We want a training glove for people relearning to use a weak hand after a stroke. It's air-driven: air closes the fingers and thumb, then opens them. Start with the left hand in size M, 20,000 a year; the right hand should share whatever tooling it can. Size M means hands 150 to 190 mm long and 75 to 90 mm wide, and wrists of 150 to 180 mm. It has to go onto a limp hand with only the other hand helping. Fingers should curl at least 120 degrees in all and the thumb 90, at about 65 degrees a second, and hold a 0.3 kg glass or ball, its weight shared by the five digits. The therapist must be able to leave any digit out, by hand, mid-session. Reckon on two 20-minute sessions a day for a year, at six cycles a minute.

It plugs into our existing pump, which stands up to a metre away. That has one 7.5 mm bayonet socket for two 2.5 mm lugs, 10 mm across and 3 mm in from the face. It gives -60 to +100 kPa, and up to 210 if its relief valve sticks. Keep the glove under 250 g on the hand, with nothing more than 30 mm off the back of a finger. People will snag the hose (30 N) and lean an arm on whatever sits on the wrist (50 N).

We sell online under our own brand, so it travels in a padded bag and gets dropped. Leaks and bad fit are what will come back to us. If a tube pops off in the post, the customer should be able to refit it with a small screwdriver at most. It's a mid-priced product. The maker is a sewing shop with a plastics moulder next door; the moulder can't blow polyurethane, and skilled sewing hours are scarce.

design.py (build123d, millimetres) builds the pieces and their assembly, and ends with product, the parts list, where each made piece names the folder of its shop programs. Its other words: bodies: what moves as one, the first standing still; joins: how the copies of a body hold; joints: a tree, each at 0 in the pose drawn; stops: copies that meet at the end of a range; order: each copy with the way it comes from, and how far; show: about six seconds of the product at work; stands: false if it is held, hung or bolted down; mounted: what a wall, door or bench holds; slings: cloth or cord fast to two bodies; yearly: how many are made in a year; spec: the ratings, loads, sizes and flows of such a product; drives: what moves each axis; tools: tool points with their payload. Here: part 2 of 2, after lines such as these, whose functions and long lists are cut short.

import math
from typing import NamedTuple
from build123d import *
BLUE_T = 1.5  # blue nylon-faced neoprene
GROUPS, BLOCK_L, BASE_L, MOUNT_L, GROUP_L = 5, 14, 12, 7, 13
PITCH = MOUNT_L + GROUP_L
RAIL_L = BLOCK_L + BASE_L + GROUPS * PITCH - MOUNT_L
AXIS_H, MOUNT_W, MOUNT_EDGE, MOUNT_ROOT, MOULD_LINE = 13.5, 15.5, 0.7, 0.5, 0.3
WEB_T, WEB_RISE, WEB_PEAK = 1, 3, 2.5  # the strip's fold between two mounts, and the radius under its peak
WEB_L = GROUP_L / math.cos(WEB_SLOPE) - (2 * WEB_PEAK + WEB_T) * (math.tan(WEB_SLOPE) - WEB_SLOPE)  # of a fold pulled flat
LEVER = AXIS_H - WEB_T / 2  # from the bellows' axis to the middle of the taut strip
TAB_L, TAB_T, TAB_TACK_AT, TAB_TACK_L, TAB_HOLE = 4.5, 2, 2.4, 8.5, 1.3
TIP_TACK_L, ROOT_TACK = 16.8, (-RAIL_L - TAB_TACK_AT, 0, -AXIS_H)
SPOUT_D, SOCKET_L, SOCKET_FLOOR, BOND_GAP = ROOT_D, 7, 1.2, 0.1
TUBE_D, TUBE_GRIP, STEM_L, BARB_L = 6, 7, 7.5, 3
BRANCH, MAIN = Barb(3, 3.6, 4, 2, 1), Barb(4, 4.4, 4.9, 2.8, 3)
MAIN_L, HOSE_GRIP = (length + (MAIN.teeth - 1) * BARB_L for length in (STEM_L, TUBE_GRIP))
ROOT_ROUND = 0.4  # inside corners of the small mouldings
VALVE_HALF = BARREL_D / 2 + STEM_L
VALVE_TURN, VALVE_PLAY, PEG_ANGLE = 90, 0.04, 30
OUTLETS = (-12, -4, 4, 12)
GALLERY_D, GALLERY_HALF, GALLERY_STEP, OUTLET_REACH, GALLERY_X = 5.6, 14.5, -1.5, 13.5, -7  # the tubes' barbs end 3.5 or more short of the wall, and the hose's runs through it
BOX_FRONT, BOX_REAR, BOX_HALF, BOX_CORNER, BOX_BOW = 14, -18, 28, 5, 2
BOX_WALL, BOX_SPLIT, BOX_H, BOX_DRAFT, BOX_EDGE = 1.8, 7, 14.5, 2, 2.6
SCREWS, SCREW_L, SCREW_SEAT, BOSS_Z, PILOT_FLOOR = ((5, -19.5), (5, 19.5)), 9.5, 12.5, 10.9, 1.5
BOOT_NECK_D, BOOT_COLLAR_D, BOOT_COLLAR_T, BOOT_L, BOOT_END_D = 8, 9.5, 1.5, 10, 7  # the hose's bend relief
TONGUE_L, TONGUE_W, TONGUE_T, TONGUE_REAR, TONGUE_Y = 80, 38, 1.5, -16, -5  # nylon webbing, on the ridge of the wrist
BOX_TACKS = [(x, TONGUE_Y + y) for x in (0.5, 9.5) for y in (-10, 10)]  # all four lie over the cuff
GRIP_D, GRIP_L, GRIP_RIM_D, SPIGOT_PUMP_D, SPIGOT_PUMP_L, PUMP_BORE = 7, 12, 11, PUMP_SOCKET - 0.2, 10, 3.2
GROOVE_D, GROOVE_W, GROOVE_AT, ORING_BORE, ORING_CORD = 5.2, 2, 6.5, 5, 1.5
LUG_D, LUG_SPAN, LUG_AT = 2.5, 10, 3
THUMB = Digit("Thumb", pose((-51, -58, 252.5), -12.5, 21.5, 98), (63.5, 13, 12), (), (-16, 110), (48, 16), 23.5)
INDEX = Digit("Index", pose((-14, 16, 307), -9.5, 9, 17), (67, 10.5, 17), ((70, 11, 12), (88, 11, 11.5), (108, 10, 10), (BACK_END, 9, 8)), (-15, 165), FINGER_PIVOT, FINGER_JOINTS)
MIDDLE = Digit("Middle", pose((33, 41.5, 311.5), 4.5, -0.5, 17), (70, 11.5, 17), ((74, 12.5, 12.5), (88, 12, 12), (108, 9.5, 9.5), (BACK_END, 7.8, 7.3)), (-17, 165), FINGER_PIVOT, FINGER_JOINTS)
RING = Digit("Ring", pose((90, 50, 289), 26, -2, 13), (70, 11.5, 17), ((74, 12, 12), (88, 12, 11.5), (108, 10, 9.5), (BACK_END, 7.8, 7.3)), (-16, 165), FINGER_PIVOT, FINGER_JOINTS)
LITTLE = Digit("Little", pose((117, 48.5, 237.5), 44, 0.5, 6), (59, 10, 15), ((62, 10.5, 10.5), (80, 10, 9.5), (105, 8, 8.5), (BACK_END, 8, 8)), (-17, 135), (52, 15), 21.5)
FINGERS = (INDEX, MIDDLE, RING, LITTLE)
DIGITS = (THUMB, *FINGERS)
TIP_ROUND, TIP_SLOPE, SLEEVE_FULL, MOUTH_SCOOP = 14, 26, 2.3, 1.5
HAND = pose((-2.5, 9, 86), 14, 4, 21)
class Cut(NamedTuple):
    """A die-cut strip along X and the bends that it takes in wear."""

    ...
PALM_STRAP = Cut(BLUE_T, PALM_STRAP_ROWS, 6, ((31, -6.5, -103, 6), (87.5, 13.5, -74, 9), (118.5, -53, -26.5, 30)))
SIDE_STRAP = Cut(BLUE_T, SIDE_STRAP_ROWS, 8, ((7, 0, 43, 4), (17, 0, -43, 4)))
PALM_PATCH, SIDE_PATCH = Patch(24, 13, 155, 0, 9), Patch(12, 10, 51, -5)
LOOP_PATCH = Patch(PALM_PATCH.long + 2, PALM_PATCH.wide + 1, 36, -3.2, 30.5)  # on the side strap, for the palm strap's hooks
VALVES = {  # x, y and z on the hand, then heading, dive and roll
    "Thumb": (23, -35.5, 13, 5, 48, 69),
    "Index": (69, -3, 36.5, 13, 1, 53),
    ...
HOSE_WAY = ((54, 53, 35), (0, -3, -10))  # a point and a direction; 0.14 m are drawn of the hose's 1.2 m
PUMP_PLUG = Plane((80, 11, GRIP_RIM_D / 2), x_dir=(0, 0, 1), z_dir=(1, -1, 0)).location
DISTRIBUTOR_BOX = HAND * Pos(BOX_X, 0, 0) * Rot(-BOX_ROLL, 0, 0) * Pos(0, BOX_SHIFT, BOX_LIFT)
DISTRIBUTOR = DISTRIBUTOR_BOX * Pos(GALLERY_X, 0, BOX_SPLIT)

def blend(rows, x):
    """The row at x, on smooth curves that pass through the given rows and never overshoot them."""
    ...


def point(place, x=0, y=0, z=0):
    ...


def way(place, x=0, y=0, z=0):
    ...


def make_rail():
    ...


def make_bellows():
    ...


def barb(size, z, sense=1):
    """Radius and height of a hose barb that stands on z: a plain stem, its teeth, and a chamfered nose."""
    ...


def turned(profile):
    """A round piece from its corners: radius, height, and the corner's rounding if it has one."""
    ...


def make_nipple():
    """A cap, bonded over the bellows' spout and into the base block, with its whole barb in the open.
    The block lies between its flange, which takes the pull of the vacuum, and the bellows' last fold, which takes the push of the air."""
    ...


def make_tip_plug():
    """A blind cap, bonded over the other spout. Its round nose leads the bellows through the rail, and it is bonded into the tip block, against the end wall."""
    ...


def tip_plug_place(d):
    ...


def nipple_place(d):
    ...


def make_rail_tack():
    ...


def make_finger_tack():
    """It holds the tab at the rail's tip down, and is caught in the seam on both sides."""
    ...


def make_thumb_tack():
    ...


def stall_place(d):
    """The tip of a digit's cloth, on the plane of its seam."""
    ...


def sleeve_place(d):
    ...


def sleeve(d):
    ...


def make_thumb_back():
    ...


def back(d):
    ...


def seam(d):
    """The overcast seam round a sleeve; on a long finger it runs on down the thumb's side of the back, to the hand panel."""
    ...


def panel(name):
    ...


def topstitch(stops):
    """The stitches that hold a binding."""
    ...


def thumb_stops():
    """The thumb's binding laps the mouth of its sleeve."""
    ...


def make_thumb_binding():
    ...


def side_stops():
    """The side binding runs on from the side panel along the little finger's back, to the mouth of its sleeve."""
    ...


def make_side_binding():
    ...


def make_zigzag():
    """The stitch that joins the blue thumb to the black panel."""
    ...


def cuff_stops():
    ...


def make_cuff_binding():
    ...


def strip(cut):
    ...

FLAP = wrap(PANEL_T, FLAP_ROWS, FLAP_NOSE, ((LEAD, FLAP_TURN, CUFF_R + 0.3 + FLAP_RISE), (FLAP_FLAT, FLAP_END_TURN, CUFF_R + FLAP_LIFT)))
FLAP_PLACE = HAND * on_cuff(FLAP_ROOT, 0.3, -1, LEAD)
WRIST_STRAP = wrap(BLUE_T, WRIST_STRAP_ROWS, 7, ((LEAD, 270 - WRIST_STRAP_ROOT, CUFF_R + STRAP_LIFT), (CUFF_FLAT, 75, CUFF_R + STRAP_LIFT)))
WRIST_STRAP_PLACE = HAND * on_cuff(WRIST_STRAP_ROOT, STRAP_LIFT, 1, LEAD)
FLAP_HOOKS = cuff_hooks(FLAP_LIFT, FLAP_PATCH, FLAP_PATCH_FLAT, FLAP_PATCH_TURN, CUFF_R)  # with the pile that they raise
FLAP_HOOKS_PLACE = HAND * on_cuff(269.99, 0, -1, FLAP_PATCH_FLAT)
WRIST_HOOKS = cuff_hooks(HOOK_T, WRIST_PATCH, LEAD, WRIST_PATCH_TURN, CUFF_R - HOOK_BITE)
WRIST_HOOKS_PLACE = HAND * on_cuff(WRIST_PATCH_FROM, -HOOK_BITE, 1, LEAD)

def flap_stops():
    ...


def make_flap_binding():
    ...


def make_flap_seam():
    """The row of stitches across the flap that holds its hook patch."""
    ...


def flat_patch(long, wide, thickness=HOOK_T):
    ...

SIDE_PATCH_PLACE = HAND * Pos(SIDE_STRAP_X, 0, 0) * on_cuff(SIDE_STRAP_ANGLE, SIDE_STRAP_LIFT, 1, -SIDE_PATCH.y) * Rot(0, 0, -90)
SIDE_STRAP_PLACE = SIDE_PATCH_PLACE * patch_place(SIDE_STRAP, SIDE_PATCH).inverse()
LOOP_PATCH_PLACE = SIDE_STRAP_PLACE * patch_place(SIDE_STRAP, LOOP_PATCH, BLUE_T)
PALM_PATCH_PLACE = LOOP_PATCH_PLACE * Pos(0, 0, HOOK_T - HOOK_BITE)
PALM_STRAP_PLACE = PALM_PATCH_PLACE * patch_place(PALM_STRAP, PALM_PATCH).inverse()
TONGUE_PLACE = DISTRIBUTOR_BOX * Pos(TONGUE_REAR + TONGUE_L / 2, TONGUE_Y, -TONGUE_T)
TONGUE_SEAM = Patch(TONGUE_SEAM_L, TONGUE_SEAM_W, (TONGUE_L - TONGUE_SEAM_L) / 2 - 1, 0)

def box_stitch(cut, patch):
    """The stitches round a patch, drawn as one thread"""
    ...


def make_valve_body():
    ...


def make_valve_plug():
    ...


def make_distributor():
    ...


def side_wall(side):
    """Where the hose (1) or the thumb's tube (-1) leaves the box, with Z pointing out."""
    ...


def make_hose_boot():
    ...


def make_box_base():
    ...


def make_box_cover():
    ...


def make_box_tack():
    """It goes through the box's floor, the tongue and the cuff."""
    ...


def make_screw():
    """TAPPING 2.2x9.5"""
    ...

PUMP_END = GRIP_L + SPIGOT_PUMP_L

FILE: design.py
PUMP_WAY = [(MAIN.bore / 2 - 0.1, -MAIN_L), (PUMP_BORE / 2, PUMP_END)]


def pump_plug_outside():
    grip, rim, nose, groove = GRIP_D / 2, GRIP_RIM_D / 2, SPIGOT_PUMP_D / 2, GRIP_L + GROOVE_AT
    return [
        *((nose - 0.6, PUMP_END), (nose, PUMP_END - 1), (nose, groove + GROOVE_W / 2), (GROOVE_D / 2, groove + GROOVE_W / 2), (GROOVE_D / 2, groove - GROOVE_W / 2), (nose, groove - GROOVE_W / 2)),
        *((nose, GRIP_L), (rim, GRIP_L - 0.1), (rim, GRIP_L - 1.5), (grip, GRIP_L - 3), (grip, 3), (rim - 1, 1.5), (rim - 1, 0.1)),
        (MAIN.crest / 2, 0, ROOT_ROUND), *barb(MAIN, 0, -1)[1:],  # the stem thickens to its root, against a sideways pull
    ]


def make_pump_plug():  # two lugs lock it in the pump unit's 7.5 mm bayonet socket
    with BuildPart() as plug:
        add(turned([*PUMP_WAY, *pump_plug_outside()]))
        with BuildSketch(Plane.XZ.offset(LUG_SPAN / 2), Plane.XZ.offset(-PUMP_BORE)):
            with Locations((0, GRIP_L + LUG_AT)):
                Circle(LUG_D / 2)
        extrude(amount=PUMP_BORE - LUG_SPAN / 2)
    return plug.part


def make_o_ring():
    """ORING 5x1.5"""
    with BuildPart() as ring:
        Torus((ORING_BORE + ORING_CORD) / 2, ORING_CORD / 2)
    return ring.part


class Port(NamedTuple):
    at: Vector  # where a tube may begin to bend
    out: Vector
    straight: float  # the tube's length behind that


def port(place, x=0, y=0, z=0, held=0, grip=TUBE_GRIP):
    """A barb whose tip lies at this point of a piece; its tube is held straight for so far beyond it."""
    out = way(place, *((x, 0, 0) if x else (0, y, z))).normalized()
    return Port(point(place, x, y, z) + out * held, out, grip + held)


def gallery_port(side, beyond=0):
    length, grip = (MAIN_L, HOSE_GRIP) if side > 0 else (STEM_L, TUBE_GRIP)
    tip = GALLERY_HALF + length
    return port(DISTRIBUTOR, y=side * tip, held=BOX_HALF - tip + beyond, grip=grip)


def outlet_port(d):
    return gallery_port(-1) if d is THUMB else port(DISTRIBUTOR, OUTLET_REACH, OUTLETS[FINGERS.index(d)], held=BOX_FRONT - GALLERY_X - OUTLET_REACH)


def valve_place(d):
    """A valve hangs in the tubes between the distributor and its actuator."""
    x, y, z, heading, dive, roll = VALVES[d.name]
    return HAND * Pos(x, y, z) * Rot(0, 0, heading) * Rot(0, dive, 0) * Rot(roll, 0, 0)


def tube(size, start, end, through=()):
    """A tube from barb to barb, in even bends of radius 17 or more."""
    stops = [(start.at, start.out), *((Vector(at), Vector(ahead).normalized()) for at, ahead in through), (end.at, -end.out)]
    first = start.at - start.out * start.straight
    with BuildPart() as part:
        with BuildLine() as path:
            Line(first, start.at)
            for (a, leave), (b, arrive) in zip(stops, stops[1:]):
                handle = (b - a).length / 3 / math.cos(math.radians(leave.get_angle(arrive)) / 4) ** 2
                Bezier(a, a + leave * handle, b - arrive * handle, b)
            Line(end.at, end.at - end.out * end.straight)
        with BuildSketch(Plane(first, z_dir=start.out)):
            Circle(TUBE_D / 2)
            Circle(size.fits / 2, mode=Mode.SUBTRACT)
        sweep(path=path.wire())
    return part.part


def feed_tube(d):
    return tube(BRANCH, outlet_port(d), port(valve_place(d), -VALVE_HALF))


def branch_tube(d):
    return tube(BRANCH, port(valve_place(d), VALVE_HALF), port(nipple_place(d), z=-SOCKET_FLOOR - STEM_L))


def make_supply_hose():
    return tube(MAIN, gallery_port(1, BOOT_L), port(PUMP_PLUG, z=-MAIN_L, grip=HOSE_GRIP), [HOSE_WAY])


# ---------------------------------------------------------------- the pieces


def make_thumb_sleeve():
    return sleeve(THUMB)


def make_index_sleeve():
    return sleeve(INDEX)


def make_index_back():
    return back(INDEX)


def make_middle_sleeve():
    return sleeve(MIDDLE)


def make_middle_back():
    return back(MIDDLE)


def make_ring_sleeve():
    return sleeve(RING)


def make_ring_back():
    return back(RING)


def make_little_sleeve():
    return sleeve(LITTLE)


def make_little_back():
    return back(LITTLE)


def make_back_panel():
    return panel("back")


def make_thumb_panel():
    return panel("thumb")


def make_side_panel():
    return panel("side")


def make_cuff_flap():
    return strip(FLAP)


def make_palm_strap():
    return strip(PALM_STRAP)


def make_side_strap():
    return strip(SIDE_STRAP)


def make_wrist_strap():
    return strip(WRIST_STRAP)


def make_palm_patch():
    return flat_patch(PALM_PATCH.long, PALM_PATCH.wide)


def make_loop_patch():
    return flat_patch(LOOP_PATCH.long, LOOP_PATCH.wide)


def make_side_patch():
    return flat_patch(SIDE_PATCH.long, SIDE_PATCH.wide)


def make_flap_patch():
    return strip(FLAP_HOOKS)


def make_wrist_patch():
    return strip(WRIST_HOOKS)


def make_box_tongue():
    """It backs the box's tacks in the cuff, and is stitched down from there to the hand: it does not stretch, so a pull on the hose passes the tubes by."""
    return flat_patch(TONGUE_L, TONGUE_W, TONGUE_T)


if __name__ == "__main__":
    rail, bellows, nipple, tip_plug = make_rail(), make_bellows(), make_nipple(), make_tip_plug()
    rail_tack, finger_tack, box_tack = make_rail_tack(), make_finger_tack(), make_box_tack()
    valve_body, valve_plug, screw = make_valve_body(), make_valve_plug(), make_screw()
    assembly = Compound(children=[
        HAND * make_back_panel(),  # Back panel-1
        HAND * make_thumb_panel(),  # Thumb panel-1
        HAND * make_side_panel(),  # Side panel-1
        HAND * make_thumb_binding(),  # Thumb binding-1
        HAND * topstitch(thumb_stops()),  # Thumb stitch-1
        HAND * make_side_binding(),  # Side binding-1
        HAND * topstitch(side_stops()),  # Edge stitch-1
        HAND * make_cuff_binding(),  # Cuff binding-1
        HAND * topstitch(cuff_stops()),  # Cuff stitch-1
        FLAP_PLACE * make_cuff_flap(),  # Cuff flap-1
        FLAP_PLACE * make_flap_binding(),  # Flap binding-1
        FLAP_PLACE * topstitch(flap_stops()),  # Flap stitch-1
        FLAP_PLACE * make_flap_seam(),  # Flap seam-1
        FLAP_HOOKS_PLACE * make_flap_patch(),  # Flap patch-1
        WRIST_STRAP_PLACE * make_wrist_strap(),  # Wrist strap-1
        WRIST_HOOKS_PLACE * make_wrist_patch(),  # Wrist patch-1
        PALM_STRAP_PLACE * make_palm_strap(),  # Palm strap-1
        SIDE_STRAP_PLACE * make_side_strap(),  # Side strap-1
        PALM_PATCH_PLACE * make_palm_patch(),  # Palm patch-1
        LOOP_PATCH_PLACE * make_loop_patch(),  # Loop patch-1
        SIDE_PATCH_PLACE * make_side_patch(),  # Side patch-1
        PALM_STRAP_PLACE * box_stitch(PALM_STRAP, PALM_PATCH),  # Palm stitch-1
        SIDE_STRAP_PLACE * box_stitch(SIDE_STRAP, SIDE_PATCH),  # Side stitch-1
        stall_place(THUMB) * make_thumb_back(),  # Thumb back-1
        sleeve_place(THUMB) * make_thumb_sleeve(),  # Thumb sleeve-1
        stall_place(THUMB) * seam(THUMB),  # Thumb seam-1
        HAND * make_zigzag(),  # Zigzag-1
        feed_tube(THUMB),  # Thumb feed tube-1
        branch_tube(THUMB),  # Thumb branch tube-1
        stall_place(INDEX) * make_index_back(),  # Index back-1
        sleeve_place(INDEX) * make_index_sleeve(),  # Index sleeve-1
        stall_place(INDEX) * seam(INDEX),  # Index seam-1
        feed_tube(INDEX),  # Index feed tube-1
        branch_tube(INDEX),  # Index branch tube-1
        stall_place(MIDDLE) * make_middle_back(),  # Middle back-1
        sleeve_place(MIDDLE) * make_middle_sleeve(),  # Middle sleeve-1
        stall_place(MIDDLE) * seam(MIDDLE),  # Middle seam-1
        feed_tube(MIDDLE),  # Middle feed tube-1
        branch_tube(MIDDLE),  # Middle branch tube-1
        stall_place(RING) * make_ring_back(),  # Ring back-1
        sleeve_place(RING) * make_ring_sleeve(),  # Ring sleeve-1
        stall_place(RING) * seam(RING),  # Ring seam-1
        feed_tube(RING),  # Ring feed tube-1
        branch_tube(RING),  # Ring branch tube-1
        stall_place(LITTLE) * make_little_back(),  # Little back-1
        sleeve_place(LITTLE) * make_little_sleeve(),  # Little sleeve-1
        stall_place(LITTLE) * seam(LITTLE),  # Little seam-1
        feed_tube(LITTLE),  # Little feed tube-1
        branch_tube(LITTLE),  # Little branch tube-1
        *[d.place * rail for d in DIGITS],  # Rail
        *[d.place * bellows for d in DIGITS],  # Bellows
        *[d.place * Pos(ROOT_TACK) * rail_tack for d in DIGITS],  # Rail tack
        THUMB.place * Pos(TAB_TACK_AT, 0, -AXIS_H) * make_thumb_tack(),  # Thumb tack-1
        *[d.place * Pos(TAB_TACK_AT, 0, -AXIS_H) * finger_tack for d in FINGERS],  # Finger tack
        *[tip_plug_place(d) * tip_plug for d in DIGITS],  # Tip plug
        *[nipple_place(d) * nipple for d in DIGITS],  # Nipple
        *[valve_place(d) * valve_body for d in DIGITS],  # Valve body
        *[valve_place(d) * valve_plug for d in DIGITS],  # Valve plug
        TONGUE_PLACE * make_box_tongue(),  # Box tongue-1
        TONGUE_PLACE * box_stitch(Cut(TONGUE_T, (), 0), TONGUE_SEAM),  # Tongue stitch-1
        DISTRIBUTOR_BOX * make_box_base(),  # Box base-1
        *[DISTRIBUTOR_BOX * Pos(x, y) * box_tack for x, y in BOX_TACKS],  # Box tack
        DISTRIBUTOR * make_distributor(),  # Distributor-1
        DISTRIBUTOR_BOX * make_box_cover(),  # Box cover-1
        *[DISTRIBUTOR_BOX * Pos(x, y, SCREW_SEAT) * screw for x, y in SCREWS],  # Screw
        DISTRIBUTOR_BOX * side_wall(1) * make_hose_boot(),  # Hose boot-1
        make_supply_hose(),  # Supply hose-1
        PUMP_PLUG * make_pump_plug(),  # Pump plug-1
        PUMP_PLUG * Pos(0, 0, GRIP_L + GROOVE_AT) * make_o_ring(),  # O-ring-1
    ])


# ---------------------------------------------------------------- the product

BLACK_CLOTH, BLUE_CLOTH, TAPE, BLUE_THREAD = "#050507 fabric", "#003cb4 fabric", "#18181a fabric", "#1e5aaa fabric"
BLUE_MOULDING = "#0836b0 plastic"


def made(name, material, finish, **more):
    return {name: {"folder": name.lower().replace(" ", "_"), "material": material, "finish": finish, **more}}


def bought(name, what, material, finish, **more):
    return {name: {"bought": what, "material": material, "finish": finish, **more}}


pieces = {"Screw": {"bought": "TAPPING 2.2x9.5"}, "O-ring": {"bought": "ORING 5x1.5"}}
for name in ("Back panel", "Thumb panel", "Side panel", "Cuff flap", "Palm patch", "Side patch", "Flap patch", "Wrist patch", "Loop patch", "Box tongue"):
    pieces |= made(name, "fabric", BLACK_CLOTH)
for name in ("Palm strap", "Side strap", "Wrist strap", *(f"{d.name} back" for d in DIGITS)):
    pieces |= made(name, "fabric", BLUE_CLOTH)
for name in ("Thumb binding", "Side binding", "Cuff binding", "Flap binding"):
    pieces |= bought(name, "fold-over elastic binding tape 18 mm", "fabric", TAPE)
for name in ("Palm stitch", "Side stitch", "Rail tack", "Thumb tack", "Finger tack", *(f"{d.name} seam" for d in DIGITS)):
    pieces |= bought(name, "polyester sewing thread", "fabric", BLUE_THREAD)
for name in ("Zigzag", "Thumb stitch", "Edge stitch", "Cuff stitch", "Flap stitch", "Flap seam", "Tongue stitch", "Box tack"):
    pieces |= bought(name, "polyester sewing thread", "fabric", TAPE)
for d in DIGITS:
    pieces |= made(f"{d.name} sleeve", "fabric", BLUE_CLOTH, inside=BLACK_CLOTH)
    for part in ("feed tube", "branch tube"):
        pieces |= bought(f"{d.name} {part}", "silicone tube 6 x 3", "silicone", "black rubber", tube=TUBE_D)
pieces |= made("Rail", "TPU", BLUE_MOULDING)
pieces |= made("Bellows", "PVC", "black rubber", flexible=True)
for name in ("Distributor", "Pump plug"):
    pieces |= made(name, "acetal (POM)", "black plastic")
pieces |= made("Tip plug", "PA6", BLUE_MOULDING) | made("Nipple", "PA6", BLUE_MOULDING)
for name in ("Box base", "Box cover"):
    pieces |= made(name, "ABS", "black plastic")
pieces |= bought("Hose boot", "bend relief grommet for 6 mm", "rubber EPDM", "black rubber")
for name, grams in (("Valve body", 0.8), ("Valve plug", 0.9)):
    pieces |= bought(name, "two-way plug valve with 3 mm barbs", "PP", "white plastic", grams=grams)
pieces |= bought("Supply hose", "soft polyurethane hose 6 x 4, 1.2 m", "rubber", "black rubber", tube=TUBE_D)

# The air comes from the pump unit, which is a cabinet of its own and holds the relief valve: -60 to +100 kPa, through plug, hose,
# distributor, feed tube, valve, branch tube and nipple into each bellows. The glove has no electric part.
WORKING_BAR, PROOF_BAR, CURL_SPEED = 1, 2.1, 65  # the proof pressure is the most that such a pump gives
HOSE_TUG, ARM_WEIGHT = 30, 50  # newtons on the box
THRUST = ((0, 15.8, 34.8), (4, 14.2, 33.5), (7, 12.6, 31.9), (10, 10.2, 29.4), (12, 8.1, 27), (14, 5.3, 23.7))  # a fold group's growth, and the newtons that it has left at the working and the proof pressure
FOLD_SPRING = 25  # N mm for each radian that a fold group is bent
WEB_SHEAR, CLOTH_SPRING = 0.55, 10  # the rail's shear modulus, and the newtons that would double the length of a finger's back
GRIP_KG = 0.3  # a glass or a ball, shared by the five digits


def torques(d, angle):
    """N m about the wearer's joints at this curl, at the working and the proof pressure: the bellows' push, less the pull of strip and cloth.
    At the working pressure a long finger gets 0.36 when straight, 0.23 at 90 degrees and 0.05 at the end of its range."""
    middle, depth = d.pivot[0], d.joint_depth
    turn = math.radians(angle) / GROUPS
    bend = math.radians(angle) / min(GROUPS, 2 * (middle - BLOCK_L + MOUNT_L / 2) / PITCH)  # of the groups that lie over joints
    web_arm, cloth_arm = depth - LEVER, depth - AXIS_H - BLUE_T / 2
    stretch = max(1, (GROUP_L + web_arm * turn) / WEB_L)
    lost = WEB_SHEAR * (stretch - stretch**-2) * WEB_T * MOUNT_W * web_arm + CLOTH_SPRING * cloth_arm**2 * turn / GROUP_L + FOLD_SPRING * bend
    return [round((push * depth - lost) / 1000, 2) for push in blend(THRUST, LEVER * bend + web_arm * turn)]


def xyz(vector):
    return [round(v, 4) for v in vector]


def put(*copies, place=HAND, side=(0, 0, 1), travel=30):
    return {"put": list(copies), "from": xyz(way(place, *side).normalized()), "travel": travel}


def laid(copy, how):
    return {"put": [copy], "in_place": how}


bodies, joints, drives, slings, stops, tools, flows = {"frame": []}, [], [], [], [], [], []
# The four hook patches are closed as drawn but open by hand, so they are no joins; the stitches of panels and straps' roots are not drawn
joins = [[f"{a}-1", f"{b}-1", "sew"] for a, b in (
    ("Back panel", "Thumb panel"), ("Back panel", "Side panel"), ("Thumb panel", "Thumb binding"), ("Thumb binding", "Thumb stitch"), ("Thumb sleeve", "Thumb binding"), ("Side panel", "Side binding"),
    ("Back panel", "Cuff binding"), ("Back panel", "Cuff flap"), ("Cuff flap", "Flap binding"), ("Flap binding", "Flap stitch"), ("Cuff flap", "Flap patch"),
    ("Back panel", "Wrist strap"), ("Wrist strap", "Wrist patch"), ("Back panel", "Palm strap"), ("Side panel", "Side strap"), ("Side strap", "Loop patch"),
    ("Back panel", "Box tongue"), ("Box tongue", "Tongue stitch"), ("Thumb panel", "Zigzag"), ("Thumb back", "Zigzag"), ("Little back", "Side binding"),
    ("Thumb panel", "Cuff binding"), ("Side panel", "Cuff binding"), ("Side binding", "Edge stitch"), ("Cuff binding", "Cuff stitch"), ("Cuff flap", "Flap seam"),
)]
joins += [[f"{strap} strap-1", f"{strap} {part}-1", "sew"] for strap in ("Palm", "Side") for part in ("patch", "stitch")]
box_tacks = [f"Box tack-{n + 1}" for n in range(len(BOX_TACKS))]
joins += [[tack, copy, "sew"] for tack in box_tacks for copy in ("Box base-1", "Box tongue-1", "Back panel-1")]
joins += [[copy, "Supply hose-1", "press"] for copy in ("Distributor-1", "Pump plug-1", "Hose boot-1")]
joins += [["Box cover-1", "Hose boot-1", "clamp"], ["Back panel-1", "Rail-1", "glue"]]
sewing, actuators, feeds = [], [], []

for n, d in enumerate(DIGITS, 1):
    name = d.name.lower()
    cloth, stall, overcast, feed, branch = (f"{d.name} {part}-1" for part in ("back", "sleeve", "seam", "feed tube", "branch tube"))
    mounts, root_tack, tube_of_folds, plug, inlet, valve, handle = (f"{part}-{n}" for part in ("Rail", "Rail tack", "Bellows", "Tip plug", "Nipple", "Valve body", "Valve plug"))
    tip_tack = "Thumb tack-1" if d is THUMB else f"Finger tack-{n - 1}"
    folding = [cloth, stall, overcast, mounts]
    bodies |= {name: [*folding, tube_of_folds], f"{name} tip": [plug, tip_tack], f"{name} handle": [handle]}
    slings += [[copy, "frame", f"{name} tip"] for copy in folding]  # the cloth and the rail's strip bend all along with the bellows
    joins += [[a, b, "sew"] for a, b in (
        (cloth, "Thumb panel-1" if d is THUMB else "Back panel-1"), (cloth, stall), (cloth, overcast), (stall, overcast),
        (tip_tack, mounts), (tip_tack, cloth), (tip_tack, overcast), (root_tack, mounts), (root_tack, "Back panel-1"),
    )]
    joins += [[copy, cap, "glue"] for copy in (tube_of_folds, mounts) for cap in (inlet, plug)]
    joins.append([mounts, cloth, "glue"])  # polyurethane cement under the feet only, so that the strip's folds and the cloth can lengthen; the tacks keep the ends from peeling
    joins += [[a, b, "press"] for a, b in ((mounts, tube_of_folds), ("Distributor-1", feed), (feed, valve), (valve, branch), (branch, inlet))]
    joins.append(["Box cover-1", feed, "clamp"])

    # A digit has one bellows and one curl, about the rail's own cross axis; it is spread over the fold groups and guided by the wearer's joints.
    middle, depth = d.pivot
    hinge = {"type": "hinge", "on": "frame", "axis": xyz(way(d.place, y=1)), "flexes": tube_of_folds}
    joints += [
        {"name": f"{name} knuckle", "moves": name, "at": xyz(point(d.place, -middle - (middle - BLOCK_L) / 2, 0, -depth)), "range": [a / 2 for a in d.curl], **hinge},
        {"name": f"{name} curl", "moves": f"{name} tip", "at": xyz(point(d.place, -middle, 0, -depth)), "range": list(d.curl), **hinge},
        {"name": f"{name} valve", "type": "hinge", "on": "frame", "moves": f"{name} handle", "at": xyz(point(valve_place(d))), "axis": xyz(way(valve_place(d), z=1)), "range": [0, VALVE_TURN], "holds_by": [valve, handle]},
    ]
    stops += [{"joint": f"{name} valve", "at": at, "between": [handle, valve]} for at in (0, VALVE_TURN)]
    rating = dict(zip(("rated", "peak"), torques(d, d.curl[1])))
    drives += [
        {"joint": f"{name} knuckle", "by": [inlet, tube_of_folds], "speed": CURL_SPEED / 2, **rating},
        {"joint": f"{name} curl", "by": [tube_of_folds, plug], "with": f"{name} knuckle", "speed": CURL_SPEED, **rating},
    ]
    tools.append({"on": tip_tack, "at": xyz(point(sleeve_place(d), -TIP_ROUND, 0, TIP_ROUND / 2)), "payload_kg": GRIP_KG / len(DIGITS)})
    flows.append({"of": "air", "bar": WORKING_BAR, "in": xyz(point(PUMP_PLUG, z=PUMP_END - 1)), "out": xyz(point(d.place, -BLOCK_L - GROUP_L / 2)), "open": {f"{name} valve": 0}, "shut": {f"{name} valve": VALVE_TURN}, "bore": 1.5})

    sewing += [
        {"group": f"{name} stall", "steps": [{"put": [cloth]}, put(stall, place=sleeve_place(d)), laid(overcast, "threaded")]},
        put(f"@{name} stall", place=d.place, travel=60),
    ]
    actuators += [  # a rod inside the wetted bellows pushes it through the rail; each is tried for leaks, with its tube and valve, before it goes onto the glove
        {"group": f"{name} actuator", "steps": [
            {"put": [tube_of_folds]},
            put(plug, place=d.place, side=(1, 0, 0), travel=10),
            put(mounts, place=d.place, side=(1, 0, 0), travel=RAIL_L + TAB_L),
            put(inlet, place=d.place, side=(-1, 0, 0), travel=15),
            put(branch, place=d.place, side=(-1, 0, 0), travel=TUBE_GRIP + 1),
            put(valve, handle, place=valve_place(d), side=(-1, 0, 0), travel=TUBE_GRIP + 1),
        ]},
        put(f"@{name} actuator", place=d.place, travel=40), laid(tip_tack, "threaded"), laid(root_tack, "threaded"),
    ]
    feeds.append(laid(feed, "threaded"))

# "wound" tapes and straps are laid round the hand form and sewn, and a "threaded" feed tube is pushed onto both its barbs while the distributor can still be lifted
order = [
    {"put": ["Back panel-1"]},
    put("Thumb panel-1", side=(0, 0, -1)),
    put("Side panel-1", side=(0, 0, -1)),
    put("Cuff binding-1", side=(-1, 0, 0)), laid("Cuff stitch-1", "threaded"),
    *sewing,
    laid("Zigzag-1", "threaded"),
    put("Thumb binding-1", side=(1, 1, 0), travel=15), laid("Thumb stitch-1", "threaded"),
    laid("Side binding-1", "wound"), laid("Edge stitch-1", "threaded"),
    {"group": "wrist strap", "steps": [{"put": ["Wrist strap-1"]}, put("Wrist patch-1", place=WRIST_HOOKS_PLACE, side=(0, 0, -1), travel=10)]},
    laid("@wrist strap", "wound"),
    {"group": "flap", "steps": [{"put": ["Cuff flap-1"]}, laid("Flap binding-1", "wound"), laid("Flap stitch-1", "threaded"), put("Flap patch-1", side=(0, 1, 2), travel=10), laid("Flap seam-1", "threaded")]},
    put("@flap", side=(-1, 0, 0), travel=80),
    {"group": "side strap", "steps": [{"put": ["Side strap-1"]}, put("Side patch-1", travel=10), laid("Side stitch-1", "threaded"), put("Loop patch-1", place=LOOP_PATCH_PLACE, travel=10)]},
    put("@side strap", place=SIDE_STRAP_PLACE),
    {"group": "palm strap", "steps": [{"put": ["Palm strap-1"]}, put("Palm patch-1", travel=10), laid("Palm stitch-1", "threaded")]},
    laid("@palm strap", "wound"),
    put("Box tongue-1", place=DISTRIBUTOR_BOX), laid("Tongue stitch-1", "threaded"),
    put("Box base-1", place=DISTRIBUTOR_BOX), *(laid(tack, "threaded") for tack in box_tacks),
    *actuators,
    {"group": "hose", "steps": [{"put": ["Supply hose-1"]}, put("Hose boot-1", place=DISTRIBUTOR, side=(0, -1, 0))]},
    {"group": "air line", "steps": [{"put": ["Distributor-1"]}, put("@hose", place=DISTRIBUTOR, side=(0, 1, 0), travel=HOSE_GRIP + 1)]},
    put("@air line", place=DISTRIBUTOR_BOX, travel=60),
    *feeds,
    put("Box cover-1", place=DISTRIBUTOR_BOX), put("Screw-1", "Screw-2", place=DISTRIBUTOR_BOX),
    put("Pump plug-1", place=PUMP_PLUG), put("O-ring-1", place=PUMP_PLUG),
]


def curled(share, seconds, digits=DIGITS):
    """The digits whose valves are open, at this share of their range: pressure curls them toward 1, and vacuum stretches them toward -1."""
    move = {}
    for d in digits:
        angle = round(share * (d.curl[1] if share > 0 else -d.curl[0]))
        move |= {f"{d.name.lower()} curl": angle, f"{d.name.lower()} knuckle": angle / 2}
    return {"move": move, "seconds": seconds}


product = {
    "name": "Pneumatic hand rehabilitation glove",
    "yearly": 20000,
    "pieces": pieces,
    "bodies": bodies,
    "joins": joins,
    "joints": joints,
    "stops": stops,
    "slings": slings,
    "drives": drives,
    "tools": tools,
    "order": order,
    "show": [
        curled(0.52, 1.4), curled(-0.6, 1.6), curled(0, 0.3),
        {"move": {"thumb valve": VALVE_TURN}, "seconds": 0.4},
        curled(0.8, 2.1, FINGERS), curled(0, 2.1, FINGERS),
        {"move": {"thumb valve": 0}, "seconds": 0.4},
    ],
    "stands": False,
    "mounted": ["Back panel-1"],  # nothing is bolted down: the glove is worn, and the hand carries it
    "spec": {
        "grams": 190,
        "flows": flows,
        "loads": [
            *({"in": copy, "bar": PROOF_BAR} for copy in ("Distributor-1", "Pump plug-1", "Nipple-1", "Bellows-3")),
            {"on": "Box base-1", "newtons": HOSE_TUG, "way": [0, 0, -1], "at": xyz(point(DISTRIBUTOR, y=BOX_HALF))},
            {"on": "Box cover-1", "newtons": ARM_WEIGHT, "way": xyz(way(DISTRIBUTOR_BOX, z=-1)), "at": xyz(point(DISTRIBUTOR_BOX, z=BOX_H))},
        ],
    },
}
